Our customers dissect and inspect at shared benches, and want one instrument that shows relief, zooms and takes pictures. Please design a trinocular zoom stereo microscope with its own stand, base lamp and ring light.

1. Volume 2,500 a year; factory cost 420 euros at most.
2. Zoom from 0.7x or lower to 4.5x or higher before the eyepiece, with at least eight settings found by feel; this feel can be switched off. Focus stays within 0.75 dioptre over the zoom.
3. Lines of sight at least 10 degrees apart.
4. Free height over the object: 80 mm under the optics, 55 mm under the ring light. Objects up to 100 mm tall; 25 mm of downward travel for short front lenses.
5. Eyes 56 to 72 mm apart, 4 dioptres either way for each, viewing at 30 to 40 degrees above horizontal.
6. The focus holds the head plus 3 kg of camera and attachments. With the head alone, its knob needs 0.6 N m at most.
7. Dimmable light from above and below; clear specimens also against a dark ground; ring light from one side at a time.
8. It takes our existing ware: 76 mm head seat, 53 mm ring-light seat, M50 x 0.75 front optics, 30 mm eyepieces, 84 x 5 mm stage plates, C-mount cameras. Viewing while the camera records is welcome, not required.
9. At most 240 mm wide, 400 mm deep and 6 kg; lowered, it goes under a 400 mm shelf. One person carries it. It stands on a 10 degree slope with the head raised.
10. Mains 100 to 240 V through an IEC C8 inlet, without earth. Room at 10 to 40 C. Spilled water or 70% ethanol must not reach the lamp.
11. We mill, turn, coat and assemble. Suppliers offer castings of all kinds, mouldings, extrusions, sheet and wire work, stampings, sintered parts, gears, rubber, glass, optics and electronics.

## Design

**What the head weighs on**

The focus drive sets the load case. I expect the moving head, with its carrier and slide, to weigh about 2.7 kg, or 26 N. Attachments add 30 N, so the drive must hold 56 N. All of this hangs in front of the column. With the optical axis 154 mm ahead of the guide and the head's own weight some 120 mm ahead, the guide carries about 30 x 154 + 26 x 120 = 7,700 N mm.

**Two small light paths or one large lens**

Relief needs two lines of sight. One large front lens with two parallel zoom trains behind it gives flat images. At a front lens height of 104.5 mm and 11 degrees, the trains stand 2 x 104.5 x tan 5.5 = 20 mm apart. With 17 mm beams, the shared lens must be clear over 37 mm and well corrected far off its axis. The cost aim rules that out. I lean two complete paths 5.5 degrees each way and use 18 mm front doublets. The price is that the stage lies tilted to each path: 15 mm off centre, the object is 1.4 mm out of the focal plane.

Each path has three fixed positive groups and two moving negative ones. Treated as thin lenses, they give 0.63x to 5x over 40 mm of travel.

**Moving four lenses with one knob**

Slotted cam barrels are the known way. At the lower moving lens the paths are only 21.5 mm apart, and a 16 mm lens with a 1.5 mm cell and a 1.5 mm barrel wall already needs 22 mm. So I use one zoom slide on an upright 5 mm rod, with milled ledges. Four carriages climb on the two leaning rods, and their follower screws slip 40 x sin 5.5 = 3.8 mm sideways along the ledges. Two 1 N tension springs draw upper and lower carriages together onto the ledges, which takes out the play. Two hairpin springs press the followers outward and keep each carriage from turning on its rod.

A straight ledge would keep the lens spacing constant, but focus wants the lenses closer in mid-travel. Hollows 0.8 mm deep in the lower ledges and 0.25 mm in the upper ones do that. I estimate 0.6 dioptre of remaining drift.

The cross shaft carries a 44-tooth acetal pinion of module 0.5, so its pitch radius is 11 mm and the full zoom takes 207 degrees. A sprung ball drops into ten dimples on a collar. Backing its screw off by a turn and a half removes the clicks, and wave washers then hold the setting. A rib in the dial meets steel screw heads at each end, so a strong hand doesn't load the plastic teeth.

**Erecting and bending the view**

The image must be turned upright, and the path bent 55 degrees to reach a 35 degree view. A pair of Porro prisms erects but doesn't bend, so it needs two more reflections, and each prism with a 21 mm face weighs about 23 g. Four front-surface mirrors of 2.5 g do both jobs. They are cemented into a glass-filled PBT block, which slides under three screws for alignment.

Each mirror housing swings about its incoming light path, so the image stays centred. A pin links the two housings. The swing rolls the images against each other: 0.7 degrees as set and up to 1.9 over the range, by estimate.

For the camera, a sliding mirror takes the whole right path and a fixed one sends it up the port. A beam splitter would keep both eyes in use, but it costs light all the time. The brief lets me accept one dark eye.

**Focus that stays where it is put**

A balance spring could carry the head's 26 N, but the attachments vary by 30 N, so friction is needed anyway. I let friction do everything. Disc springs press each knob hub with 50 N on an acetal washer at 15.9 mm mean radius. At a friction of 0.2, two sides give 2 x 0.2 x 50 x 15.9 = 320 N mm. The 20-tooth pinion of module 0.6 has a 6 mm radius, so the drag holds 53 N at the rack. A key through the left knob sets more.

Bought ball rails cost more and add hardly any friction. I use two 6 mm acetal rods in facing vees, between extruded rails and a milled aluminium slide 170 mm long. The rails are pushed up to the slide before they are screwed down. At the top of the stroke 106 mm of the slide is still in the rails, and the end forces are 7,700 / 106 = 73 N, shared by two rods. The brass rack is 9.5 mm wide; lifting the load with friction, it sees about 80 N, or at most 80 / (9.5 x 0.6 x 0.32) = 44 MPa at the tooth root.

**Stand, light and spills**

Base, column, carrier and chassis are die-cast in A380 aluminium. An extruded column would need a separate roof and drive bosses; at 2,500 a year one casting serves better. It asks for roughly 3 mm walls, draft, and milling only where something seats. Covers and knob caps are ABS mouldings; the rear cover and mains cover are V0-grade PC-ABS. Turned parts are mostly aluminium 6061, brass or 303 steel. Flat metal and plastic parts are laser-cut or cut on a steel-rule die, since their outlines don't justify press tools.

The glass stage plate rests in a recess and tips up when pressed at the back. A cemented window below it seals the lamp from above, and spills run down a shaft through the base onto the bench. A lever swings a diffuser out and a 39 mm dark stop in, leaving only slanting light. The ring light switches its LEDs in segments.

Without earth, the mains parts need double insulation, so a second plastic cover shuts in inlet, fuse, switch and their wires. The supply is a bought potted 12 V, 24 W unit. Lenses, mirrors, guide rods, disc springs, encoder and switches are bought too.

**Putting it together**

Base and column come first, then rails, slide with carrier, pinion and hubs, then floor, lamp and supply. The head is built apart: fixed lenses, zoom slide with carriages, rods, shaft, nose, bridge and mirror housings. It is aligned while open, then covered and clamped into the carrier. Eyepieces, camera adapter, ring light and stage plate follow.

**Check against the brief**

The changes that points 6, 7 and 10 ask for are not yet in the model below, and they hold up the release.

1. Cost: not costed, so the 420 euros aren't shown; parts and assembly have to be priced before release. Small lenses, mirrors, plastic slide rods and the bought supply serve it.
2. Zoom: met, 0.63x to 5x with ten clicks that switch off. Focus drift of 0.6 dioptre against 0.75: this takes each lens at its nominal focal length, so what the lens tolerance adds has to be worked out, and the whole is to be tested.
3. Sight lines: met, 11 degrees.
4. Free height: met, 92 mm under the nose and 63.5 mm under the ring light. Travel: met, 112 mm up and 33 mm down.
5. Eye spacing: met, about 55 to 75 mm at the eye. View: met, 35 degrees. Dioptres: met; 3.1 mm of travel at 0.625 mm each gives almost 5 either way.
6. Holding: the drag alone gives 53 N against 56 N, so it falls 3 N short. Guide friction should add 9 N or more, but I don't rely on it: the key must set the springs to 55 N, which gives 350 N mm and holds 58 N; to be tested. Knob torque with the head alone is then 0.35 + 26 x 0.006 = 0.51 N m plus a little guide friction, within the limit of 0.6 by estimate; to be tested. With 3 kg attached it rises to 0.35 + 80 x 0.006 = 0.83 N m, which is heavy.
7. Light: dimming is met, with both lamps on one knob, and so is light from one side, by the ring's segments. Dark ground: missed at the edge of the field at the lowest zoom. The field is 23 / 0.63 = 37 mm across, and the stop lies 17 mm below the object, where the leaning view reaches 18.3 + 17 x tan 5.5 = 19.9 mm from the axis even before it widens, against the stop's 19.5 mm. A wider stop, with room for it in the base, has to be worked out.
8. Existing ware: met. The 76, 53 and 30 mm seats have 0.05 mm of play, the plate's recess is 84.4 mm wide and 5 mm deep, and the M50 x 0.75 and C-mount threads are specified. The dust glass sits in the M50 thread and comes out when front optics go in.
9. Size: met, 210 mm wide, 355 mm deep and about 360 mm high when lowered. Mass: met, 5.3 kg. Slope: I estimate 15 degrees sideways with the head raised and about 12 with attachments; to be tested. Carrying: met, but with two hands. The handle takes three fingers and lies about 100 mm behind the balance point, so the other hand goes under the front.
10. Mains inlet: met. Insulation and temperature range: to be tested. Spills: the window and drain deal with them at the stage, but a large spill that runs back over the base can get in through the slide's opening at the column's foot, and one that runs down its right side through the lever's slot, so there the target is missed. The lamp board must go into a sealed box with a clear lid, its wires led out through a seal; its room under the lever and beside the drain shaft, which the board almost touches, and the way out for the lamp's heat have to be worked out.

design.py (build123d, millimetres) builds the pieces and their assembly, and ends with product, the parts list, where each made piece names the folder of its shop programs. Part 1 of 3:

FILE: design.py
"""Trinocular zoom stereo microscope 0.63x-5x on a compact stand, with a segmented ring light."""
from functools import cache
from math import acos, asin, cos, degrees, pi, radians, sin, sqrt, tan

from build123d import *


X, Y, Z = Vector(1, 0, 0), Vector(0, 1, 0), Vector(0, 0, 1)
SIDES = (1, -1)  # right, left
CUT, KEEP = Mode.SUBTRACT, Mode.INTERSECT
PITCH = {2: 0.4, 2.5: 0.45, 3: 0.5, 4: 0.7, 5: 0.8, 6: 1, 7: 0.75, 22: 0.5, 26: 1}
DRAFT, WALL, SKIN, STOCK = 1.5, 3, 2.5, 0.4  # usual draft; walls of castings and of covers; what is milled off a cast face


def seat(at, out):
    """A place whose z points out of the face that it lies on."""
    out = Vector(out)
    return Plane(at, Y.cross(out) if abs(out.Y) < 0.7 else X - out * out.X / out.length**2, out).location


def normal(place):
    return Plane(place).z_dir


def hole(place, d, depth, tap=False, ream=False, sink=0):
    return dict(place=place, d=d, depth=depth, tap=tap, ream=ream, sink=sink)


def broken(outer, inner=(), edge=0.3):
    """A turned profile, as (diameter, height) up the outside and up the bore, with its square ends chamfered."""
    def chamfered(chain, step):
        (d0, z0), (d1, z1) = chain[0], chain[-1]
        foot = [(d0 + step, z0), (d0, z0 + edge)] if chain[1][0] == d0 else chain[:1]
        head = [(d1, z1 - edge), (d1 + step, z1)] if chain[-2][0] == d1 else chain[-1:]
        return [*foot, *chain[1:-1], *head]
    return chamfered(outer, -2 * edge), chamfered(inner, 2 * edge) if inner and inner[0][0] > 10 else inner


# Base. Housings are drawn about the microscope's axis, with heights from the bench.
FOOT, STAGE, PLATE_D, PLATE_T, APERTURE, FLOOR_T = 3, 35, 84, 5, 42, 1.21
BASE_ROWS = [(FOOT, -97, 100, 213), (8, -96, 99.5, 212.5), (26, -81, 97, 211), (STAGE, -72, 84, 205)]  # height, front, half width, back
BASE_ROOM = [(FOOT, -94, 97, 210), (7, -93, 96.5, 209.5), (24.5, -78.5, 94, 208), (STAGE - WALL, -71, 83, 203)]
FEET = [(s * x, y) for s in SIDES for x, y in ((60, -40), (72, 174))]
FLOOR_SCREWS = [seat((x, y, FOOT), -Z) for x, y in ((0, -62), (68, 130), (-68, 130))]
LAMP_D, LAMP_Z, LAMP_POSTS = 74, 7, [(33, 0), (-33, 0)]
GLASS_D, WINDOW_Z, DARK_STOP_D, DRAIN = 45, STAGE - PLATE_T - 2.3, 39, (-60, -40.2, -6, 6)
CLIP = seat((-54, 0, 15), -Z)  # stage spring
CLIP_T, CLIP_W, CLIP_H, CLIP_R, CLIP_REACH, CLIP_TAIL = 0.3, 8, 19, 1.5, 12, 4
LEVER_AT, LEVER_T, LEVER_SWING, TIP_W = Vector(80, 24, 18.4), 2.28, 30, 9

# Column and focus drive
COLUMN_Y, COLUMN_HALF, COLUMN_TOP, SLOT_HALF = 145, 45, 285, 14.5
BACK = Pos(0, 193, STAGE) * Rot(1.8, 0, 0) * Plane((0, 0, 0), -X, Y).location  # the leaning back; its y runs up
BACK_SCREWS, BACK_DEPTH = [(s * 36, v) for s in SIDES for v in (18, 224)], 22
UNIT_AT, UNIT_SCREWS, SWITCH_AT, FUSE_AT, INLET_AT = (0, 199), [(0, 170), (0, 228)], (0, 144), (8, 120), (0, 98)
INLET_SCREWS, MAINS_SCREWS = [(s * 15, INLET_AT[1]) for s in SIDES], [(s * 25, 134) for s in SIDES]
COLUMN_SCREWS = [seat((s * 27, y, STAGE - WALL), -Z) for s in SIDES for y in (161, 184)]
HANDLE_Y, HANDLE_HALF, HANDLE_TOP, HANDLE_W, HANDLE_T = 176, 36, 313, 18, 3.5
HANDLE_SCREWS = [Pos(s * 37.3, 159.5, COLUMN_TOP) for s in SIDES]
RAIL_Z, RAIL_L, RAIL_SEAT, RAIL_BACK, RAIL_RIB, GUIDE_X, GUIDE_Y, GUIDE_D, GUIDE_PIN_Z = 42, 238.5, 156, 169.6, (159.4, 162.6), 15.5, 154, 6, 196
RAIL_SCREWS = [seat((s * 27, RAIL_SEAT + 3, z), Y) for s in SIDES for z in (70, 160, 240)]
SLIDE_Y, SLIDE_T, SLIDE_HALF, SLIDE_Z, SLIDE_L, VEE_X = 146, 12.7, 14, 62, 170, 11.23
FOCUS_AT, FOCUS_RANGE, FOCUS_M, FOCUS_TEETH, FOCUS_D, FOCUS_L, BOSS_X = Vector(0, 172.35, 185), (-33, 112), 0.6, 20, 7.938, 170, 47
FOCUS_R, PINION_W, PINION_HUB, PINION_GAP, RACK_W, RACK_H, SHIM_T = FOCUS_M * FOCUS_TEETH / 2, 10, (10.4, 11), 12.7, 9.525, 7.938, 0.3
RACK_Y = SLIDE_Y + SLIDE_T + SHIM_T
STOP_X, STOP_Z, STOP_D, WIRE_X, WIRE_W, WIRE_Z, GROMMET_D = 8.5, 92, 7, -7.5, 4.763, 178, 6  # stop screw's head and wire way
CABLE_CLIPS = [Pos(-40.38, 178, 112) * Rot(0, 0, DRAFT) * seat((0, 0, 0), Y), seat((WIRE_X, 157.7, SLIDE_Z + 5), -Y)]
RACK_SCREWS = [seat((0, SLIDE_Y, z), -Y) for z in (72, 125, 222)]
CARRIER_SCREWS = [seat((x, SLIDE_Y + SLIDE_T, z), Y) for x, z in ((2, 166), (6, 200), (-6, 200))]
DIMMER = Pos(COLUMN_HALF - WALL, COLUMN_Y + WALL, 107) * Rot(0, 0, -DRAFT) * seat((0, 25, 0), X)  # on the inside of the right wall
FOCUS_KNOB = dict(neck=34, start=48, boss=48.6, rim=81, d=63, face=57, end=98, flutes=30, bore=7.96)
ZOOM_KNOB = dict(neck=41, start=56, boss=58.1, rim=73, d=58, face=52, end=88, flutes=36, bore=5.52)
HUB_TOP, HUB_PIN_X, DRAG_X, DISC_STEP = 5, 52, 86, 0.565  # six disc springs at 50 N give 0.32 N m of drag, set by the left screw

POLES, ROCKER_AT, ROCKER_TILT = (-5, 5), Pos(0, 0, 1), 10
TOGGLE_ARM, TOGGLE_BALL, TOGGLE_SPRING_L, BLADE_H, BLADE_L, CONTACT_R = 6.5, 1, 4, 3, 6.5, 0.7
BLADE_TILT = degrees(asin(TOGGLE_ARM * sin(radians(ROCKER_TILT)) / BLADE_H))
ROCKER = ROCKER_AT * Rot(0, -ROCKER_TILT, 0)
TOGGLES = [ROCKER * Pos(0, y, -TOGGLE_ARM) for y in POLES]
BLADES = [p * Rot(0, ROCKER_TILT + BLADE_TILT, 0) * Pos(0, 0, -BLADE_H) for p in TOGGLES]

# Carrier and nose
SEAM, HEAD_D, NOSE_Z, SEAT_D, FLANGE_T, LID_T = 213, 76, STAGE + 92, 53, 4, 1.52  # 76 head seat, 53 lamp seat, working distance 92
CARRIER_ROWS = [(SEAM, -50.5, 144.5, 43, 50, 36, 8), (184, -43, 144, 42, 43.5, 34.5, 30), (128, -40, 143, 39, 40.5, 31, 28)]  # height, front, back, half widths, corner
KEEL_SLOPE = 9
CARRIER_KEEL = [(-60, 189), (118, 189 - 178 * tan(radians(KEEL_SLOPE)), 14), (137, 131, 2), (150, 131)]
CLAMP_AT = 14
CLAMP = Rot(0, 0, CLAMP_AT) * seat((HEAD_D / 2 + 10, 0, 203), X)
LID_SCREWS = [Pos(0, y, SEAM) for y in (52, 105)]
JACK = Pos(0, *CARRIER_KEEL[0]) * Rot(-KEEL_SLOPE, 0, 0) * Pos(0, 133, 0)
NOSE = broken([(SEAT_D - 0.05, 0), (SEAT_D - 0.05, 7), (61.8, 7), (62, 11), (72, 25), (75, 60), (HEAD_D - 0.05, 61), (HEAD_D - 0.05, 86), (93.8, 86), (94, 90)],
        [(50, 0), (50, 4.5), (50.2, 4.5), (50.2, 6), (47, 6), (47, 9), (58, 9), (67.6, 24.5), (70.8, 59), (72.4, 90)])  # M50 x 0.75 for front optics

# Zoom: places are measured along a light path from the object point.
LEAN, VIEW = 5.5, 35
PATHS = [Pos(0, 0, STAGE) * Rot(0, s * LEAN, 0) for s in SIDES]
FIXED_AT, MOVING_AT, ZOOM_TRAVEL, CLICKS = (104.5, 171, 229), (113, 181), 40, 10  # as thin lenses 0.63x to 5x
FIXED_D, FIXED_CLEAR, FIXED_EDGE, FIXED_SAG = (18, 14, 20), (17, 11, 19), (3, 3, 1.8), 0.6  # front, middle and rear lens
MOVING_D, MOVING_CLEAR, MOVING_EDGE, MOVING_LENS = 16, 15, 3.6, Pos(0, 0, -1)
SHOULDERS = [seat((0, 0, z), Z * way) * Pos(0, 0, -edge / 2 - FIXED_SAG * (1 - (clear / d) ** 2)) for z, d, clear, edge, way in zip(FIXED_AT, FIXED_D, FIXED_CLEAR, FIXED_EDGE, (-1, -1, 1))]
MOVING_SHOULDER, FIXED_PLAY, MOVING_PLAY = MOVING_LENS * seat((0, 0, MOVING_EDGE / 2), -Z), 0.05, 0.2
ZOOM_SET = ZOOM_TRAVEL * 4 / (CLICKS - 1)  # the 1.6x click
FOLLOWER_R, HOLLOW_AT = 2, 22  # a hollow in each ledge draws the zoom lenses together in mid-travel: focus holds within 0.6 dioptres
HOLLOWS = [(3.2, 0.8), (6, 0.25)]  # radius and depth, lower and upper: the upper one is shallow, as its flank adds to the rod's lean against the hairpin
HOLLOW_X = (HOLLOW_AT - ZOOM_SET) * sin(radians(LEAN))
DIPS = [depth - (HOLLOW_X - way * depth * sin(radians(LEAN))) ** 2 / (2 * (r - FOLLOWER_R)) for (r, depth), way in zip(HOLLOWS, SIDES)]
ROD_Y, ROD_D, ROD_L, FOLLOWER_AT, HOOK_X, CARRIAGE_BACK, PADDLE_T = 18, 5, 128, 20, 7.5, 24, 5
LOWER = [p * Pos(0, 0, MOVING_AT[0] + ZOOM_SET + DIPS[0]) for p in PATHS]
UPPER = [p * Pos(0, 0, MOVING_AT[1] + ZOOM_SET - DIPS[1]) * Rot(0, 180, 0) for p in PATHS]
FOLLOWER = seat((0, CARRIAGE_BACK, FOLLOWER_AT), Y)
LEDGES = [(c * Pos(0, 0, -dip) * FOLLOWER).position for c, dip in zip((LOWER[0], UPPER[0]), DIPS)]
ZOOM_RANGE = [v * cos(radians(LEAN)) for v in (-ZOOM_SET, ZOOM_TRAVEL - ZOOM_SET)]
ZOOM_AT, ZOOM_M, ZOOM_TEETH, ZOOM_D, ZOOM_L = Vector(0, 45, 235), 0.5, 44, 5.5, 156
ZOOM_R, ZOOM_RACK_Z, ZOOM_RACK_L, ZOOM_RACK_W, ZOOM_RACK_H, ZOOM_RACK_Y = ZOOM_M * ZOOM_TEETH / 2, 206, 49.5, 12, 4, 30.5
ZOOM_RACK_SCREWS, ZOOM_RACK_SINK = [seat((0, ZOOM_RACK_Y + 1.2, ZOOM_AT.Z - tooth * pi * ZOOM_M), Y) for tooth in (13, 3)], 4.763
YOKE_Y, YOKE_T, LUGS_Z = CARRIAGE_BACK + 0.3, 2.2, (170, 236.1)
SPRING_L = MOVING_AT[1] - MOVING_AT[0] - sum(DIPS) - PADDLE_T + 0.1
WIRE_D, HAIRPIN_R, HAIRPIN_SPREAD, HAIRPIN_LEG = 0.7, 3.35, 20, 40
HAIRPIN_WRAP, HAIRPIN_PITCH, POST_D, POST_H = 540 - 2 * HAIRPIN_SPREAD, 0.8, 5.4, 1.8  # the hairpin's coil lies free round a post, under its screw's head
HAIRPIN_RISE, HAIRPIN_TILT = HAIRPIN_PITCH * HAIRPIN_WRAP / 360, 2  # it tilts until its leg ends lie level
COLLAR_X, CLICK_X, CLICK_R, CLICK_STEP = 19.4, 44, 7, degrees((ZOOM_RANGE[1] - ZOOM_RANGE[0]) / ZOOM_R) / (CLICKS - 1)
ZOOM_TURN, INDEX = [degrees(v / ZOOM_R) for v in ZOOM_RANGE], 225
CLICK = seat(ZOOM_AT + (CLICK_X, CLICK_R + 0.3, 0), Y)  # a turn and a half back takes the clicks off
BUSHES = [seat(ZOOM_AT, X), seat(ZOOM_AT, -X) * Rot(0, 0, 90)]  # the left one's screws mirror the right one's
BUSH_PILOT, BUSH_SCREW_R, DIAL_RIB = 17, 11.3, 1.2
BUSH_SPREAD = 180 - (ZOOM_TURN[1] - ZOOM_TURN[0]) / 2 - degrees(asin((2.75 + DIAL_RIB) / BUSH_SCREW_R))
BUSH_SCREWS = [Rot(0, 0, INDEX + s * BUSH_SPREAD) * Pos(BUSH_SCREW_R, 0, 58) for s in SIDES]  # their heads stop the dial's rib
CHASSIS_Y, CHASSIS_Z, CHASSIS_BACK, DECK_Z, CHEEK_X, BRIDGE_Z, BRIDGE_T = -15, 136.5, 22.5, 265, 39.5, 284.5, 6
RODS = [p * Pos(0, ROD_Y, 102.5) for p in (*PATHS, Pos(0, 0, STAGE))]
FOOT_SCREWS = [Pos(s * 44, 0, 221.78) for s in SIDES]
BRIDGE_SCREWS = [Pos(s * 37.5, y, 287) for s in SIDES for y in (-10.5, 16)]

# Mirror housings: their origin is where the light path meets the eyepiece axis.
HOUSINGS = [p * Pos(0, 0, 259.5) for p in PATHS]
SIGHT = Rot(90 - VIEW, 0, 0)
TUBES = [h * SIGHT for h in HOUSINGS]
SOLE, SOLE_T, TUBE_SEAT, BRACKET_X, EAR, SPOT_D, FACED_Y = -4.5, 3, 60, (-21, 19.5), (-6, 26, 22), 30.5, 26
SOLE_TOP = SOLE + SOLE_T + STOCK
BRACKET = [(14, SOLE - STOCK), (-43.7, SOLE - STOCK), *[tuple((SIGHT * Pos(0, v, TUBE_SEAT - t)).position)[1:] for v, t in ((-19, 0), (18, 0), (18, 5), (-17, 5))], (-42, SOLE_TOP), (14, SOLE_TOP)]
RAY = [Vector(p) for p in ((0, 0, 0), (0, 0, 39), (16.5, 1.5, 34), (15.5, -22.5, 15), normal(SIGHT) * 28.5, normal(SIGHT) * 60)]  # four reflections erect the image and take out the housing's lean
BEAMS = [(b - a).normalized() for a, b in zip(RAY, RAY[1:])]
MIRRORS = [Plane(at, out + into, out - into).location for at, into, out in zip(RAY[1:], BEAMS, BEAMS[1:])]
MIRROR_L, MIRROR_W, MIRROR_T, BEAM_R = 30, 21, 2, 9.5
BLOCK_Z, BLOCK_SCREWS = 1.8, [(0, 18.5), (22, 18), (-14, -16)]
STOP_PIN, LINK_PIN, SPACING_RANGE = Pos(0, -32, SOLE), Pos(-26.6, 0, 14), (-2.86, 1.43)  # eye spacing 55 to 75

# Camera path: a sliding mirror takes the whole right path, a fixed one turns it up the port.
PORT_Y, PORT_Z, CAMERA_TRAVEL, CAMERA_ROD, CAMERA_ROD_L = 27, BRIDGE_Z + BRIDGE_T + 40, 19, Vector(37.5, -42, 271), 64.5
PICK, TURN = (PATHS[0] * Pos(0, 0, 240)).position, Vector(0, PORT_Y, 286.5)
PICK_MIRROR = seat(PICK - Y * CAMERA_TRAVEL, (TURN - PICK).normalized() - normal(PATHS[0]))
TURN_MIRROR = seat(TURN, (PICK - TURN).normalized() + Z)
PORT_POSTS, DETENT_Y = [(s * 15, 6) for s in SIDES], 4

# Covers: the side view (y, z, radius), and three planes that shape each flank
COVER_SIDE = [(-48, 200), (-53.5, 227, 14), (-41, 245, 12), (-74, 314), (-42, 366), (12, 346, 70), (42, 311, 14), (45, 286, 40), (56, 260, 12), (74, 249, 12), (74, 200)]
FLANK, CHEEK, CROWN = Plane((50, 0, SEAM), z_dir=(1, 0, -0.085)), Plane((59, -27.5, 317), z_dir=(1, -0.2, -0.11)), Plane((60.5, -23.5, 325), z_dir=(1, 0.13, 0.33))
PANEL, PANEL_OUTLINE = Plane((53.75, 0, 257), Y, (1, 0, -0.072)), [(-8, -3), (-27, 66, 8), (60, 37), (60, -3)]  # sunk into the flank, and fading out downward
SURROUND = Pos(0, 0, HOUSINGS[0].position.Z) * SIGHT * Pos(0, 0, 63)
SURROUND_T, CATCHES, CATCH_DEPTH, COVER_X, LAP = 4, (-25, 29), 10, 54.5, 2

# Ring light
RING_Z, RING_R, RING_BORE, TAIL_HALF, TAIL_Y, RING_BOARD_Z, BOARD_T = 98.5, 47, 66.1, 30, 97, 102.7, 1.6
LED_R, PAD_T, PAD_ANGLES = 40, 0.5, (-90, 0, 180)
PAD_SCREWS = [(41 * cos(radians(a)), 41 * sin(radians(a))) for a in PAD_ANGLES]
RING_SCREWS = [*PAD_SCREWS, (20, 54), (-20, 86), (12, 88)]
RING_BOSSES = [Pos(*p, RING_BOARD_Z + BOARD_T + 0.8 * PAD_T * (p in PAD_SCREWS)) for p in RING_SCREWS]
BUTTONS = [seat((25, y, RING_BOARD_Z + BOARD_T + 4), X) for y in (72, 82.5)]
THUMB = seat((0, -33, 119), -Y)
CORD_EXIT = seat((0, TAIL_Y, 109), Y)

# Turned pieces
TUBE = broken([(26, 55), (26, 59.4), (24.6, 59.4), (24.6, 61), (34, 61), (34, 73), (33.4, 73), (33.4, 73.8), (34, 73.8), (34, 118)], [(22, 55), (22, 64), (30, 64), (30, 118)])  # 30 mm eyepiece seat
BARREL = broken([(29.95, 98), (29.95, 105.3), (28.3, 105.3), (28.3, 106.7), (29.95, 106.7), (29.95, 118), (42, 118), (42, 137), (38.6, 141)],
                [(27, 98), (27, 105), (23, 105), (23, 107), (27, 107), (27, 120), (32, 120), (32, 138.4), (36.4, 138.4), (36.4, 141)])  # field stop 23
DIOPTRE = broken([(31.94, 124), (31.94, 137.5), (29.2, 137.5), (29.2, 141.5), (36, 141.5), (36, 145.5), (30, 145.5), (30, 148)], [(25.05, 124), (25.05, 132.8), (24, 132.8), (24, 139.8), (25.05, 139.8), (25.05, 148)])
HELIX_LEAD, HELIX_W, HELIX_ROOT, HELIX_Z = 7.5, 1.6, 29.8, 131  # a dioptre for each tick
DIOPTRE_TURN = 360 * 3.1 / HELIX_LEAD
PORT = broken([(50, 0), (50, 26.5)], [(22.5, 0), (22.5, 4), (40, 4), (40, 26.5)])
ADAPTER = broken([(22, -2), (22, 16), (39.95, 16), (39.95, 26.5), (44, 26.5), (44, 34.5), (24.2, 34.5), (24.2, 35.8), (25.4, 35.8), (25.4, 38.5)], [(18.05, -2), (18.05, 3.55), (17, 3.55), (17, 38.5)])  # C-mount
GLASS_RING = broken([(50, 0), (50, 4)], [(42, 0), (42, 1.5), (45.3, 1.5), (45.3, 4)])
LAMP_ADAPTER = broken([(66, -8), (66, 25)], [(58, -8), (58, 14), (SEAT_D, 14), (SEAT_D, 22), (62.6, 22), (62.6, 25)])  # steps 53 up to 66
PIVOT = broken([(22, -3.3), (22, -1), (21.2, -1), (21.2, 0), (22.96, 0), (22.96, SOLE_T + 0.05), (24.5, SOLE_T + 0.05), (24.5, 4.5), (30, 4.5), (30, 5.7)], [(19, -3.3), (19, 5.7)])  # its step keeps the sole from lifting
ZOOM_BUSH = broken([(BUSH_PILOT - 0.04, 35.7), (BUSH_PILOT - 0.04, CHEEK_X), (34, CHEEK_X), (34, 52), (28.6, 52), (28.6, 53.5), (30, 53.5), (30, 58)],
                   [(14.5, 35.7), (14.5, 48.5), (5.53, 48.5), (5.53, 57.4), (13, 57.4), (13, 58)])
COVER_NUT = broken([(35, 0), (35, 4)], [(30, 0), (30, 4)])
COLLAR = broken([(17, 0), (20, 2), (20, 13), (2 * CLICK_R, 13), (2 * CLICK_R, 27)], [(5.52, 0), (5.52, 27)])
CLICK_SCREW = broken([(7, 0), (7, 8.1), (5.9, 8.1), (5.9, 9.7), (8.5, 9.7), (8.5, 21), (12, 21), (12, 28)])
STOP_RING = broken([(10, 0), (10, 3.5)], [(5.02, 0), (5.02, 3.5)])
FOLLOWER_SCREW = broken([(2.5, -3.4), (2.5, -0.9), (1.9, -0.9), (1.9, 0), (2 * FOLLOWER_R, 0), (2 * FOLLOWER_R, 4), (7, 4), (7, 4.6), (5, 5.3)])
HAIRPIN_SCREW = broken([(2.5, -4), (2.5, 0), (7, 0), (7, 1.5)])  # DIN 921 M2.5 x 4
LEVER_SCREW = broken([(4, -7), (4, -1.3), (3, -1.3), (3, 0), (6, 0), (6, 3.05), (12, 3.05), (12, 5.4)])
THUMB_SCREW = broken([(4, 0), (4, 13.5), (3, 13.5), (3, 15), (8, 15), (8, 21), (12, 21), (12, 29), (10, 30)])
CAMERA_KNOB = broken([(7, 0), (7, 30), (10, 32), (10, 38)], [])
CAMERA_STUD = [(d, CAMERA_ROD_L + z) for d, z in ((4, 0), (2.3, 0), (2.3, 0.9), (3, 0.9), (3, 5.7), (2.4, 6))]
TICKS, TICK_W, TICK_Z = [Rot(0, 0, 30 * k) * Pos(0, -18.2) for k in range(-5, 6)], 0.794, 143


def prism(place, points, height, taper=0, radius=0):
    """A polygon of (x, y) or (x, y, corner radius), raised from a plane and narrowing by the taper."""
    if sum(a[0] * b[1] - a[1] * b[0] for a, b in zip(points, [*points[1:], points[0]])) < 0:
        points = points[::-1]
    with BuildPart() as body:
        with BuildSketch() as plan:
            Polygon(*[p[:2] for p in points], align=None)
            for p in points:
                if r := p[2] if len(p) > 2 else radius:
                    fillet(plan.vertices().sort_by_distance((*p[:2], 0))[0], r)
        extrude(amount=height)
        if taper:
            draft(body.faces().filter_by(Axis.Z, reverse=True), Plane.XY, taper if height > 0 else -taper)
    return place * body.part


def rect(x0, x1, y0, y1):
    return [(x0, y0), (x1, y0), (x1, y1), (x0, y1)]


def both(half):
    """A right half outline, completed by its mirror image."""
    return [*half, *[(-p[0], *p[1:]) for p in half[::-1]]]


def block(x0, x1, y0, y1, z0, z1):
    return prism(Pos(0, 0, z0), rect(x0, x1, y0, y1), z1 - z0)


def front(y):
    """The plane (x, z) at y; heights run toward the viewer."""
    return Plane.XZ.offset(-y)


def turned(outer, inner=()):
    with BuildPart() as body:
        with BuildSketch(Plane.XZ):
            Polygon(*[(d / 2, z) for d, z in (*outer, *(inner or [(0, outer[0][1]), (0, outer[-1][1])])[::-1])], align=None)
        revolve(axis=Axis.Z)
    return body.part


@cache
def peg(d, z0, z1, taper=0, bore=0):
    """Round, d across at z0, narrowing toward z1."""
    return turned([(d, z0), (d - 2 * abs(z1 - z0) * tan(radians(taper)), z1)], [(bore, z0), (bore, z1)] if bore else ())


def hole_form(place, d, depth, tap, ream, sink):
    """It ends in the drill's point; under a thread the core hole runs on for three pitches."""
    pitch = PITCH[d] if tap else 0
    mouth = [(sink + 0.6, 0.3), (d, (d - sink) / 2)] if sink else [(d, 0.6)]
    core = [(d - pitch, -depth), (d - pitch, -depth - 3 * pitch)] if tap else []
    return place * turned([*mouth, (d, -depth), *core], [(0, mouth[0][1]), (0, -depth - 3 * pitch - 0.3 * (d - pitch))])


def drilled(blank, holes):
    with BuildPart() as body:
        add(blank)
        add([hole_form(**h) for h in holes], mode=CUT)
    return body.part


def sunk(places, depth):
    return [p * Pos(0, 0, -depth) for p in places]


def handed(part, side):
    return part if side > 0 else part.mirror(Plane.YZ)


def flipped(place, side):
    plane = Plane(place)
    return Plane(*[(side * v.X, v.Y, v.Z) for v in (plane.origin, plane.x_dir, plane.z_dir)]).location


def on_shaft(centre, side, x=0):
    return seat(centre + X * side * x, X * side)


# ---------------------------------------------------------------- base
def base_plan(z, nose, half, back):
    corner = nose + half + 6 - sqrt((half + 6) ** 2 - half**2)
    with BuildSketch(Plane.XY.offset(z)) as plan:
        with BuildLine():
            bow = ThreePointArc((-half, corner), (0, nose), (half, corner))
            stern = ThreePointArc((half - 3, back - 26), (0, back), (3 - half, back - 26))
            Line(bow @ 1, stern @ 0)
            Line(stern @ 1, bow @ 0)
        make_face()
        fillet(plan.vertices(), 18)
    return plan.sketch


def base_form(rows):
    with BuildPart() as body:
        loft([base_plan(*row) for row in rows], ruled=True)
    return body.part


def lever_slot():
    """Its two ends stop the darkfield lever."""
    edge = [(Rot(0, 0, -LEVER_SWING) * Pos(x, -TIP_W / 2)).position for x in (12, 80)]
    return prism(Pos(LEVER_AT - Z * (3.5 + LEVER_T / 2)), [(8, TIP_W / 2), *[(p.X, p.Y) for p in edge], (edge[1].X, TIP_W / 2)], 7)


def drain(wall, taper=0):
    return prism(Pos(0, 0, FOOT), rect(*[v + s * wall for v, s in zip(DRAIN, (-1, 1, -1, 1))]), STAGE - WALL - FOOT, taper, 1 + wall)


BASE_HOLES = [*[hole(p, 3, 7, tap=True) for p in (*sunk(FLOOR_SCREWS, FLOOR_T), CLIP)], hole(seat(LEVER_AT, -Z), 4, 8.5, tap=True), *[hole(p, 4.5, 4) for p in COLUMN_SCREWS]]


def cast_base():
    ceiling = STAGE - WALL
    with BuildPart() as room:
        add(base_form(BASE_ROOM))
        add(prism(Pos(0, 0, ceiling), rect(-110, 110, 71.5, 74.5), -14, DRAFT), mode=CUT)  # ribs under the column
        for s in SIDES:
            add(prism(Pos(0, 0, ceiling), rect(s * 36, s * 39.2, 71.5, 220), -22, DRAFT), mode=CUT)
    with BuildPart() as base:
        add(base_form(BASE_ROWS))
        fillet(base.edges().group_by(Axis.Z)[-1], 5)
        add(room.part, mode=CUT)
        add(peg(PLATE_D + 7, ceiling, ceiling - PLATE_T, DRAFT))
        add(peg(GLASS_D + 5, ceiling - PLATE_T, WINDOW_Z - 2, DRAFT))
        add(Pos(LEVER_AT.X, LEVER_AT.Y) * peg(9, LEVER_AT.Z, ceiling + 0.5, -1))
        add(drain(1.6, -1))
        add(drain(0, 1), mode=CUT)  # spills leave the recess past the stage spring and run through to the bench
        for at in [*[Vector(*p, FOOT + FLOOR_T) for p in FEET], *[h["place"].position for h in BASE_HOLES if h["tap"]]]:
            add(Pos(at.X, at.Y) * peg(6.4, at.Z, ceiling + 0.5, -1))
        add(peg(PLATE_D + 0.4, STAGE - PLATE_T, STAGE, -DRAFT), mode=CUT)
        add(peg(PLATE_D + 0.4, STAGE - PLATE_T, STAGE - PLATE_T - 1.4, DRAFT) & block(-50, 50, 28, 50, 0, STAGE), mode=CUT)  # pressed at the back, the plate tips up
        add(peg(APERTURE, WINDOW_Z - 2, STAGE, -3), mode=CUT)
        add(peg(GLASS_D + 0.4, WINDOW_Z, STAGE, -DRAFT), mode=CUT)  # a cemented window seals the lamp
        add(prism(Pos(0, 0, STAGE), rect(-44.2, -41, -5, 5), -4, 2), mode=CUT)  # the stage spring comes up here
        add(prism(Pos(0, 0, STAGE), rect(-15, 15, COLUMN_Y + 0.3, 184), -4, 2), mode=CUT)  # way for the slide and the lamp's wires
        add(lever_slot(), mode=CUT)
    return base.part


def make_base():
    return drilled(cast_base(), BASE_HOLES)


def make_floor_plate():
    with BuildPart() as plate:
        extrude(base_plan(0, -93, 96, 209), FLOOR_T, Z)
        with Locations(*[(p.position.X, p.position.Y) for p in FLOOR_SCREWS]):
            Hole(1.7)
        with Locations(*LAMP_POSTS):
            Hole(2.1)
        add(Pos(0, 0, -FOOT) * drain(2.2), mode=CUT)
    return plate.part


def make_stage_spring():
    with BuildPart() as spring:
        x, t = CLIP_REACH, CLIP_T
        add(prism(front(CLIP_W / 2), [(-CLIP_TAIL, -t), (x, -t, CLIP_R + t), (x, CLIP_H), (x - t, CLIP_H), (x - t, 0, CLIP_R), (-CLIP_TAIL, 0)], CLIP_W))
        Hole(1.7)
    return spring.part


def make_lever():
    """It carries the diffuser, and one swing further on a dark stop"""
    eye = Vector(-LEVER_AT.X, -LEVER_AT.Y)
    stop = eye.rotate(Axis.Z, LEVER_SWING)
    with BuildPart() as lever:
        with BuildSketch():
            Polygon((27, 2.5), (0, 2.5), (0, 5), (eye.X, eye.Y + 5), (eye.X, eye.Y - 5), (0, -5), (0, -2.5), (27, -2.5), align=None)
            SlotCenterPoint((eye + stop) / 2, stop, 8)
            Circle(7)
            Circle(3.1, mode=CUT)
            with Locations(stop):
                Circle(DARK_STOP_D / 2)
            with Locations(eye):
                Circle(APERTURE / 2 + 2)
                Circle(APERTURE / 2 - 1, mode=CUT)
        extrude(amount=LEVER_T)
    return lever.part


def make_lever_tip():
    with BuildPart() as tip:
        add(prism(Plane.YZ, rect(-TIP_W / 2, TIP_W / 2, -3, 3), 15, 1, 2))
        fillet(tip.edges().group_by(Axis.X)[-1], 1.2)
        add(prism(Plane.YZ, rect(-2.85, 2.85, -1.4, 1.4), 12, 0.6), mode=CUT)
    return tip.part


def make_lamp_board():
    with BuildPart() as board:
        add(peg(LAMP_D, 0, BOARD_T))
        with Locations(*LAMP_POSTS):
            Hole(1.6)
    return board.part


# ---------------------------------------------------------------- column
COLUMN_HOLES = [*[hole(p, 4, 7, tap=True) for p in sunk(COLUMN_SCREWS, WALL)], *[hole(p, 3, 6, tap=True) for p in sunk(RAIL_SCREWS, 3)],
                *[hole(BACK * Pos(*p), 3, 9.5, tap=True) for p in BACK_SCREWS], *[hole(p, 3.4, 5, sink=6.8) for p in HANDLE_SCREWS],
                hole(on_shaft(FOCUS_AT, 1, BOSS_X), 10, 2 * BOSS_X + 1, ream=True), hole(DIMMER * Pos(0, 0, 4), 7.2, 5)]


@cache
def column_form(inset=0, floor=0, roof=0):
    return prism(front(COLUMN_Y + inset), both([(COLUMN_HALF - inset, STAGE + floor), (COLUMN_HALF - inset, COLUMN_TOP - roof, 4 - inset)]), -60, -DRAFT)


def handle_notch(side):
    return prism(front(190), rect(side * 31, side * 37, COLUMN_TOP - 8, COLUMN_TOP + 5), 190.3 - HANDLE_Y + HANDLE_W / 2, 1)


def cast_column():
    inside = COLUMN_Y + WALL
    with BuildPart() as column:
        add(column_form())
        fillet([e for e in column.faces().sort_by(Axis.Y)[0].edges() if e.center().Z > STAGE + 1], 2.5)
        add(prism(DIMMER * Pos(0, 0, 2), rect(-33, 59, -20, 40), 1.9, 30, 3))  # raised control panel
        for s in SIDES:
            add(on_shaft(FOCUS_AT, s) * peg(40, COLUMN_HALF - 0.5, BOSS_X, 40))
        add(column_form(WALL, 6, 4), mode=CUT)
        for s in SIDES:
            add(prism(front(inside), rect(s * 39.5, s * 44, FOCUS_AT.Z - 9, FOCUS_AT.Z + 9), -32, DRAFT))  # pad for the bush
            add(handle_notch(s), mode=CUT)
        for p in RAIL_SCREWS:
            add(p * peg(6.5, -3, -11, -DRAFT))
        for p in BACK_SCREWS:
            at = (BACK * Pos(*p)).position
            add(seat((at.X, inside, at.Z), Y) * peg(7.8, 0, 50, 1))
        add(prism(front(COLUMN_Y), rect(-SLOT_HALF - 0.4, SLOT_HALF + 0.4, 100, 300), -23, 1), mode=CUT)
        add(prism(front(COLUMN_Y), rect(-SLOT_HALF - 0.4, SLOT_HALF + 0.4, 20, 110), -38, 1), mode=CUT)
        split(bisect_by=Plane(BACK), keep=Keep.BOTTOM)
    return column.part


def make_column():
    return drilled(cast_column() & block(-60, 60, 130, 210, STAGE, COLUMN_TOP), COLUMN_HOLES)


HANDLE_HOLES = [hole(p, 3, 7, tap=True) for p in sunk(HANDLE_SCREWS, 3)]
HANDLE_FOOT = COLUMN_TOP - 8.5


def handle_band(y=HANDLE_Y, width=HANDLE_W, taper=DRAFT):
    return prism(Pos(0, y, HANDLE_FOOT), rect(-42.2, 42.2, -width / 2, width / 2), 40, taper)


def handle_arch(inset, *band):
    return prism(front(200), both([(HANDLE_HALF + 0.3 - inset, HANDLE_FOOT), (HANDLE_HALF - 1 - inset, HANDLE_TOP - inset, 8 - inset)]), 50) & handle_band(*band)


def cast_handle():
    with BuildPart() as handle:
        for s in SIDES:  # the feet lie under the column's roof
            add(prism(Pos(0, 0, HANDLE_FOOT), rect(s * 32.3, s * 42, 154.5, HANDLE_Y + 8), 8, DRAFT) & column_form(WALL, 6, 4))
        add(handle_arch(0))
        add(handle_arch(HANDLE_T + 0.6), mode=CUT)
        for k in range(-2, 3):  # grip ribs
            add(handle_arch(HANDLE_T, HANDLE_Y + 3 * k, 2, 0.9), mode=CUT)
    return handle.part


def make_handle():
    return drilled(cast_handle(), HANDLE_HOLES)


def rear_tub(inset):
    return prism(Plane.XY, rect(inset - 43, 43 - inset, 6 + inset, 238 - inset), BACK_DEPTH - inset, 3, 6 - inset)


def make_rear_cover():
    floor = BACK_DEPTH - SKIN
    with BuildPart() as cover:
        add(rear_tub(0))
        fillet(cover.edges().group_by(Axis.Z)[-1], SKIN)
        add(prism(Plane.XY, both([(46, 0.5, 1), (46, 250, 4)]), 2, 3))
        add(rear_tub(SKIN), mode=CUT)
        with Locations(*BACK_SCREWS):
            add(peg(9.8, 0, floor + 1, -0.6))
            add(peg(3.4, 0, BACK_DEPTH, -0.6), mode=CUT)
        with Locations(*UNIT_SCREWS):
            add(peg(6.5, floor, floor - 9, 1))
            add(peg(2.3, floor - 9, floor, 0.6), mode=CUT)
        with Locations(*INLET_SCREWS):
            add(peg(6.5, floor, floor - 7, 1))
            add(peg(2.3, floor - 5.2, BACK_DEPTH), mode=CUT)
        with Locations(*MAINS_SCREWS):
            Hole(1.7)
        add(Pos(*SWITCH_AT) * block(-11.1, 11.1, -9.7, 9.7, floor, BACK_DEPTH), mode=CUT)
        add(Pos(*FUSE_AT) * peg(12.8, floor, BACK_DEPTH), mode=CUT)
        add(Pos(*INLET_AT) * block(-10.2, 10.2, -6.2, 6.2, floor, BACK_DEPTH), mode=CUT)
        with Locations(*[(s * 27, v) for s in SIDES for v in (30, 36, 42, 196, 202, 208)]):  # vents
            add(block(-5, 5, -1, 1, floor, BACK_DEPTH), mode=CUT)
    return cover.part


def mains_room(wall=0, end=200):
    return prism(Pos(0, 0, BACK_DEPTH - SKIN), rect(-21.8 - wall, 21.8 + wall, INLET_AT[1] - 8 - wall, end), -25.3 - wall, 1)


def make_mains_cover():
    """It shuts in inlet, fuse, switch and their wires; the power unit plugs its open end"""
    rim = BACK_DEPTH - SKIN
    with BuildPart() as cover:
        add(mains_room(1.6, UNIT_AT[1] - 18))
        with Locations(*MAINS_SCREWS):
            add(peg(6.5, rim, rim - 25, 0.6))
            add(peg(2.3, rim, rim - 25, 0.6), mode=CUT)
        add(mains_room(), mode=CUT)
    return cover.part


def rail_notches(side):
    """Each as its reach from the middle, bottom and top. The right one's ends stop the slide; the left ones clear the wires and the right rail's web."""
    if side > 0:
        return [(13, STOP_Z + FOCUS_RANGE[0] - STOP_D / 2, STOP_Z + FOCUS_RANGE[1] + STOP_D / 2)]
    return [(11, RAIL_Z - 6, FOCUS_AT.Z), (5, RAIL_Z - 6, RAIL_Z + RAIL_L + 6)]


def rail_holes(side):
    """Wide, so that the rail is pushed up to the slide before it is screwed down; a pin keeps the rod from creeping."""
    way_in = [hole(seat((STOP_X, RAIL_BACK, STOP_Z), Y), 8, 2.2)] if side > 0 else []  # for the stop screw
    return [*[hole(p, 3.8, 4) for p in RAIL_SCREWS if side * p.position.X > 0], hole(seat((side * 21.5, GUIDE_Y, GUIDE_PIN_Z), X * side), 2.5, 4), *way_in]


def rail_section(side):
    web, apex, half = RAIL_BACK - 2, GUIDE_X + GUIDE_D / sqrt(2), GUIDE_D / 2 + 0.25
    with BuildSketch() as section:
        Polygon((SLOT_HALF, 148.5), (21.5, 148.5), (21.5, RAIL_SEAT), (31.2, RAIL_SEAT), (31.2, RAIL_SEAT + 3), (17.5, RAIL_SEAT + 3), (17.5, RAIL_BACK),
                (-4, RAIL_BACK), (-4, web), (SLOT_HALF, web), align=None)
        Polygon(*rect(6.5, SLOT_HALF, *RAIL_RIB), align=None)
        Polygon((apex, GUIDE_Y), (apex - half, GUIDE_Y + half), (0, GUIDE_Y + half), (0, GUIDE_Y - half), (apex - half, GUIDE_Y - half), align=None, mode=CUT)  # vee for the rod
        fillet(section.vertices(), 0.5)
    return handed(section.sketch, side)


def make_rail(side):
    with BuildPart() as rail:
        extrude(Pos(0, 0, RAIL_Z) * rail_section(side), RAIL_L, Z)
        for reach, *ends in rail_notches(side):
            add(prism(front(RAIL_RIB[1] if side > 0 else RAIL_BACK), rect(-reach - 5 * (side > 0), reach + 5 * (side < 0), *ends), 12, radius=3.2), mode=CUT)
        add(block(-20, 20, RAIL_BACK - 2.5, RAIL_BACK, FOCUS_AT.Z - PINION_GAP / 2, FOCUS_AT.Z + PINION_GAP / 2), mode=CUT)
    return drilled(rail.part, rail_holes(side))


GUIDE_HOLES = [hole(seat((GUIDE_D / 2, 0, GUIDE_PIN_Z - RAIL_Z), X), 2.5, 7)]
STOP_SCREW = seat((STOP_X, SLIDE_Y + SLIDE_T, STOP_Z), Y)
SLIDE_HOLES = [*[hole(p, 3.4, 14, sink=7.4) for p in RACK_SCREWS], *[hole(p, 4.5, 14, sink=9) for p in CARRIER_SCREWS],
               hole(STOP_SCREW, 4, 7.2, tap=True), hole(seat((WIRE_X, SLIDE_Y, WIRE_Z), -Y), GROMMET_D, 13)]


def make_slide():
    back = SLIDE_Y + SLIDE_T
    with BuildPart() as slide:
        vee = SLIDE_HALF - VEE_X
        add(prism(Pos(0, 0, SLIDE_Z), both([(SLIDE_HALF, SLIDE_Y), (SLIDE_HALF, GUIDE_Y - vee), (VEE_X, GUIDE_Y), (SLIDE_HALF, GUIDE_Y + vee), (SLIDE_HALF, back)]), SLIDE_L))
        with BuildSketch(front(back)):
            SlotCenterPoint((WIRE_X, SLIDE_Z), (WIRE_X, WIRE_Z), WIRE_W)
        extrude(amount=8, mode=CUT)
    return drilled(slide.part, SLIDE_HOLES)


def gear(module, teeth, width):
    """Involute teeth of 20 degrees, with a gap on +x."""
    pitch = module * teeth / 2
    base, root, tip = pitch * cos(radians(20)), pitch - 1.25 * module, pitch + module
    involute = lambda r: tan(acos(min(base / r, 1))) - acos(min(base / r, 1))
    half = lambda r: (pi / 2 + 0.1) / teeth - involute(pitch) + involute(r)
    flank = [(r * cos(half(r)), r * sin(half(r))) for r in (root, pitch, tip + 0.1)]
    with BuildPart() as wheel:
        with BuildSketch(mode=Mode.PRIVATE) as gap:
            with BuildLine():
                upper, lower = ThreePointArc(*flank), ThreePointArc(*[(x, -y) for x, y in flank])
                Line(upper @ 0, lower @ 0)
                Line(upper @ 1, lower @ 1)
            make_face()
        with BuildSketch():
            Circle(tip)
            with PolarLocations(0, teeth):
                add(gap.sketch, mode=CUT)
        extrude(amount=width / 2, both=True)
    return wheel.part


def rack(module, width, y, height, z0, length, mesh):
    """Teeth toward +y, one of them at the height of the pinion."""
    line, step, slope = y + height - module, pi * module, tan(radians(20))
    gap = [(line + h * module, s * module * (pi / 4 + 0.05 + h * slope)) for h, s in ((1.2, 1), (-1.25, 1), (-1.25, -1), (1.2, -1))]
    with BuildPart() as bar:
        with BuildSketch(Plane.YZ):
            Polygon(*rect(y, y + height, z0, z0 + length), align=None)
            with Locations(*[(0, z) for z in rack_gaps(step, z0, length, mesh)]):
                Polygon(*gap, align=None, mode=CUT)
        extrude(amount=width / 2, both=True)
    return bar.part


def rack_gaps(step, z0, length, mesh):
    return [z for k in range(-60, 60) if z0 + step / 2 < (z := mesh + (k + 0.5) * step) < z0 + length - step / 2]


FOCUS_RACK_HOLES = [hole(p, 3, 4.1, tap=True) for p in sunk(RACK_SCREWS, SLIDE_T + SHIM_T)]
ZOOM_RACK_HOLES = [hole(p, 2.4, 2) for p in ZOOM_RACK_SCREWS]
FOCUS_PIN, ZOOM_PIN = hole(seat((PINION_HUB[0] / 2, 0, 8), X), 2.5, 11), hole(seat((-11.5, 0, 0), -X), 2.5, 18.5)  # both clear of the teeth that mesh
SHAFT_HOLES = [FOCUS_PIN, *[hole(seat((4, 0, s * HUB_PIN_X), X), 2.5, 9) for s in SIDES], *[hole(seat(Z * s * FOCUS_L / 2, Z * s), 4, 11, tap=True) for s in SIDES]]


def make_focus_rack():
    return drilled(rack(FOCUS_M, RACK_W, RACK_Y, RACK_H, SLIDE_Z, SLIDE_L, FOCUS_AT.Z), FOCUS_RACK_HOLES)


def make_rack_shim():
    """Its thickness is chosen to set the mesh"""
    with BuildPart() as shim:
        add(block(-RACK_W / 2, RACK_W / 2, SLIDE_Z, SLIDE_Z + SLIDE_L, 0, SHIM_T))
        with Locations(*[(0, p.position.Z) for p in RACK_SCREWS]):
            Hole(1.7)
    return shim.part


def make_focus_pinion():
    d, end = PINION_HUB
    return drilled(gear(FOCUS_M, FOCUS_TEETH, PINION_W) + peg(d, 0, end), [hole(Pos(0, 0, end), FOCUS_KNOB["bore"], end + PINION_W), FOCUS_PIN])


def make_focus_shaft():
    return drilled(peg(FOCUS_D, -FOCUS_L / 2, FOCUS_L / 2), SHAFT_HOLES)


def hub_bore(knob):
    return hole(Pos(0, 0, knob["rim"] + HUB_TOP), knob["bore"], knob["rim"] + HUB_TOP + 1 - knob["boss"], ream=True)


DIAL_SCREW = seat((0, 7.5, 64), Y)
DIAL_HOLES = [hub_bore(ZOOM_KNOB), hole(DIAL_SCREW * Pos(0, 0, 13.5), 3.4, 4), hole(DIAL_SCREW, 3, 6.5, tap=True)]


def hub_form(knob):
    neck, start, rim, d = (knob[k] for k in ("neck", "start", "rim", "d"))
    return turned([(14, knob["boss"]), (15, rim - 5), (neck - 4.6, rim - 5), (neck - 3.8, start), (neck - 0.6, start), (neck + 0.4, rim - 5), (d - 5, rim - 3.5), (d - 0.2, rim - 1.5), (d, rim),
                   (d - 6.4, rim), (d - 7.4, rim + 3), (d - 10, rim + 3), (d - 11, rim - 1.5), (15, rim - 2.8), (14, rim + HUB_TOP)], [(knob["bore"] - 0.5, knob["boss"]), (knob["bore"] - 2, rim + HUB_TOP)])


def cast_focus_hub():
    with BuildPart() as hub:
        add(hub_form(FOCUS_KNOB))
        add(prism(Pos(0, 0, FOCUS_KNOB["boss"]), rect(-1.4, 1.4, -9, 9), 6, 1), mode=CUT)  # it slides on the shaft's cross pin
    return hub.part


def make_focus_hub():
    return drilled(cast_focus_hub(), [hub_bore(FOCUS_KNOB)])


def cast_zoom_dial():
    r = ZOOM_KNOB["neck"] / 2
    with BuildPart() as dial:
        add(hub_form(ZOOM_KNOB))
        add(Rot(0, 0, INDEX + 180 + sum(ZOOM_TURN) / 2) * prism(Pos(0, 0, ZOOM_KNOB["rim"] - 5), rect(5, r - 1.6, -DIAL_RIB - 0.17, DIAL_RIB + 0.17), -9, DRAFT))  # stop rib
        for k in range(CLICKS):  # a tick for each click
            add(Rot(0, 0, INDEX + ZOOM_TURN[0] + k * CLICK_STEP) * prism(Pos(0, 0, ZOOM_KNOB["start"]), [(r - 0.8, 0), (r + 1, -1.3), (r + 1, 1.3)], 7, 1), mode=CUT)
    return dial.part


def make_zoom_dial():
    return drilled(cast_zoom_dial(), DIAL_HOLES)


def make_grip(knob):
    r, face, length = knob["d"] / 2, knob["face"] / 2, knob["end"] - knob["rim"]
    with BuildPart() as grip:
        with BuildSketch(Plane.XZ):
            with BuildLine():
                Polyline((face - 3, length - 2.2), (r - 3.5, 3), (r - 3, 0), (r, 0), (face + 0.2, length - 0.8), (face - 0.5, length), (face - 1, length - 0.5), (face - 1.5, length))
                TangentArc((0, length + 2), (face - 1.5, length), tangent=(1, 0))
                TangentArc((0, length - 0.4), (face - 3, length - 2.2), tangent=(1, 0))
                Line((0, length - 0.4), (0, length + 2))
            make_face()
        revolve(axis=Axis.Z)
        with PolarLocations(r - 0.2, knob["flutes"]):
            add(Pos(0, 0, 2.5) * Rot(0, -6.5, 0) * peg(2.4, 0, length), mode=CUT)
    return grip.part


KEY_HOLES = [hole(Pos(0, 0, 19), 4, 4)]  # for the key that sets the drag


def make_friction_washer():
    return peg(FOCUS_KNOB["neck"], 0, 1, bore=15.4)


def make_light_knob():
    with BuildPart() as knob:
        add(turned([(25, 0), (24.6, 3), (22.6, 4), (20.6, 19), (18.6, 20)]))
        add(turned([(19, 0), (16, 17.8)]), mode=CUT)
        add(peg(9, 5, 18, -1))
        add(peg(6.3, 5, 14.5, 0.55) & prism(Pos(0, 0, 5), rect(-4, 4, -4, 1.65), 9.5, 0.55), mode=CUT)  # 6 mm D shaft
        with Locations((0, 2.2), *[Rot(0, 0, s * 60) * Pos(0, -3.7) for s in SIDES]):  # crush ribs: the knob pushes on
            add(turned([(1, 6), (1.5, 7), (1.65, 15)]))
        add(Pos(0, -0.7) * peg(4, 14, 17.8, 1), mode=CUT)
        with PolarLocations(11.6, 10):
            add(Pos(0, 0, 6) * Rot(0, -3, 0) * peg(2.2, 0, 15), mode=CUT)
    return knob.part


def make_control_board():
    with BuildPart() as board:
        add(block(-26, 22, -11, 17, 0, BOARD_T))
        with Locations((0, 5.6), (0, -5.6)):  # the encoder's lugs
            Box(2.8, 1.5, 4, mode=CUT)
    return board.part


# ---------------------------------------------------------------- carrier
def carrier_plan(z, nose, back, bow, half, stern, corner, inset):
    with BuildSketch(Plane.XY.offset(z)) as plan:
        add(prism(Plane.XY, both([(bow - inset, nose + inset, corner - inset), (half - inset, -8, 20), (half - inset, 45, 100), (stern - inset, back - 1.8 * inset, 4 - inset)]), 1).faces().sort_by(Axis.Z)[0])
    return plan.sketch


def carrier_form(inset):
    slope = radians(KEEL_SLOPE)
    with BuildPart() as form:
        add(prism(Plane.YZ.offset(-60), [*[(y + inset * 0.7, z + inset * (1 - 0.7 * sin(slope)) / cos(slope), *r) for y, z, *r in CARRIER_KEEL], (150, 220), (-60, 220)], 120))
        add(prism(JACK * Pos(0, 0, inset), rect(-16 - inset, 16 + inset, 0, 90), -40, -3), mode=CUT)  # arch between the two heels
        loft([carrier_plan(*row, inset) for row in CARRIER_ROWS], ruled=True, mode=KEEP)
        if inset:
            split(bisect_by=Plane.XY.offset(141))
    return form.part


CARRIER_HOLES = [*[hole(p, 4, 9.5, tap=True) for p in sunk(CARRIER_SCREWS, SLIDE_T)], *[hole(p, 3, 6, tap=True) for p in sunk(LID_SCREWS, LID_T)],
                 hole(CLAMP * Pos(0, 0, 2), 6, 14.5, tap=True), hole(seat((WIRE_X, SLIDE_Y, WIRE_Z), Y), GROMMET_D, 9)]

def jack_window():
    return prism(JACK * Plane.YZ.offset(-6.7).location, both([(7.2, 0), (8, WALL)]), 13.4)


def cast_carrier():
    deck = Pos(0, 0, SEAM - LID_T)
    with BuildPart() as room:
        add(carrier_form(WALL))
        add(deck * peg(HEAD_D + 2 * WALL, 0, -50, -2), mode=CUT)  # a closed collar seats the head and takes the clamp screw's thrust
        for angle in (0, 180, 270):  # filled where it meets the walls, so that the die has no knife edge
            add(prism(deck * Pos(0, 0, -15) * Rot(0, 0, angle), rect(30, 56, -17, 17), -35, -2), mode=CUT)
        for angle, half in ((CLAMP_AT, 4.2), (60, 1.5), (120, 1.5), (166, 1.5), (228, 1.5), (312, 1.5)):  # ribs brace it
            add(prism(deck * Rot(0, 0, angle), rect(30, 56 if 30 < angle < 150 else 70, -half, half), -50, -1), mode=CUT)
        for p in sunk(LID_SCREWS, LID_T):
            add(p * peg(6.4, 0, -55, -1), mode=CUT)
    with BuildPart() as carrier:
        add(carrier_form(0))
        add(prism(Pos(0, 0, 158), rect(-12, 12, 141, SLIDE_Y + 0.3), SEAM - 158, -0.8))  # tongue to the slide
        add(room.part, mode=CUT)
        add(peg(HEAD_D - 0.6, SEAM, 170, 1), mode=CUT)
        add(jack_window(), mode=CUT)
    return carrier.part


def make_carrier():
    with BuildPart() as carrier:
        add(cast_carrier())
        add(peg(HEAD_D, 170, SEAM), mode=CUT)
        split(bisect_by=front(SLIDE_Y))
    return drilled(carrier.part, CARRIER_HOLES)


def make_carrier_lid():
    with BuildPart() as lid:
        extrude(carrier_plan(0, *CARRIER_ROWS[0][1:6], 11, WALL + 0.7), LID_T, Z)
        Hole(HEAD_D / 2 + 0.4)
        with Locations(*[(0, p.position.Y) for p in LID_SCREWS]):
            Hole(1.7)
    return lid.part


# ---------------------------------------------------------------- zoom body
NOSE_HOLES = [hole(Pos(p.position.X, 0, SEAM + FLANGE_T - NOSE_Z), 3, 5, tap=True) for p in FOOT_SCREWS]


def clamp_pad(top):
    """A thicker wall under the clamp screw"""
    return Rot(0, 0, CLAMP_AT) * prism(Pos(0, 0, 20), rect(33.5, 45, -7, 7), top - 20, 0.8) & turned([(60, 9), (70, 25), (75, top)])


def make_nose():
    return drilled(turned(*NOSE) + clamp_pad(SEAM + FLANGE_T - NOSE_Z), NOSE_HOLES)


CHASSIS_HOLES = [*[hole(p * shoulder * Pos(0, 0, 5), clear, 9) for shoulder, clear in zip(SHOULDERS, FIXED_CLEAR) for p in PATHS],
                 *[hole(p * Pos(0, 0, ROD_L + 1), ROD_D, 8, ream=True) for p in RODS], *[hole(p * seat((0, 0, -1), -Z), ROD_D - 0.03, 7, ream=True) for p in RODS],
                 hole(on_shaft(ZOOM_AT, 1, CHEEK_X), BUSH_PILOT, 2 * CHEEK_X + 1, ream=True), *[hole(b * p, 3, 7.5, tap=True) for b in BUSHES for p in sunk(BUSH_SCREWS, 58 - CHEEK_X)],
                 *[hole(seat((p.position.X, 0, SEAM + FLANGE_T), -Z), 3.4, 6) for p in FOOT_SCREWS],
                 *[hole(Pos(p.position.X, p.position.Y, BRIDGE_Z), 3, 7, tap=True) for p in BRIDGE_SCREWS],
                 hole(Pos(CAMERA_ROD.X, DETENT_Y, BRIDGE_Z), 4, 12, tap=True), hole(seat((CAMERA_ROD.X, CHASSIS_Y, CAMERA_ROD.Z), -Y), 4.03, 38.5, ream=True)]


def cast_chassis():
    face, deep, flange = front(CHASSIS_Y), CHASSIS_Y - CHASSIS_BACK, SEAM + FLANGE_T
    with BuildPart() as chassis:
        add(prism(face, both([(23.5, CHASSIS_Z), (31.3, 218), (40, 218), (40, DECK_Z)]), -SKIN, 1))
        add(prism(face, rect(-22, 22, CHASSIS_Z, 142.5), -27, 1))  # three lens decks
        add(prism(face, rect(-15, 15, CHASSIS_Z, 141), deep, 1))
        add(prism(face, rect(-28, 28, 203.5, 208.5), -25, 1))
        add(prism(face, rect(-38, 38, DECK_Z - 5.5, DECK_Z), -27, 1))
        add(prism(face, rect(-38, 38, DECK_Z - 4.5, DECK_Z), deep, 1))
        add(prism(face, rect(-37, 37, 247, 249), -4.5, 1))  # ribs
        for s in SIDES:
            add(prism(face, rect(s * 7, s * 9, 206, 263), -4.5, 1))
            add(prism(face, [(s * 23.5, CHASSIS_Z), (s * 31.3, 218), (s * 28, 218), (s * 20.2, CHASSIS_Z)], -27, 1))
            add(prism(face, rect(s * 29, s * 47, flange - 0.8, 222), -25, 1))  # foot on the nose
            add(prism(face, rect(s * 36.5, s * 40, 218, DECK_Z), deep, 1))
            add(prism(face, rect(s * 33.8, s * 41.1, 219.5, 250.5), -74.5, 1))  # cheek for the zoom bush
            add(prism(face, rect(s * 33.9, s * 41.1, 263, BRIDGE_Z + 1), deep, 1))  # pillar for the bridge
    return chassis.part


def make_chassis():
    with BuildPart() as chassis:
        add(cast_chassis())
        split(bisect_by=Plane.XY.offset(BRIDGE_Z), keep=Keep.BOTTOM)
        for s in SIDES:
            add(block(s * 32.5, s * 50, -20, 20, 210, SEAM + FLANGE_T), mode=CUT)
            add(block(s * CHEEK_X, s * 50, 26, 70, 210, 260), mode=CUT)
        add([p * shoulder * peg(d + FIXED_PLAY, 0, 6) for shoulder, d in zip(SHOULDERS, FIXED_D) for p in PATHS], mode=CUT)
    return drilled(chassis.part, CHASSIS_HOLES)


def carriage_holes(side):
    return [hole(Pos(0, 0, PADDLE_T / 2), MOVING_CLEAR, 6), hole(Pos(0, ROD_Y, 26), ROD_D + 0.03, 29.5, ream=True), hole(Pos(side * (HOOK_X - 1.3), ROD_Y, PADDLE_T / 2), 1.5, 3), hole(FOLLOWER, 2.5, 5, tap=True)]
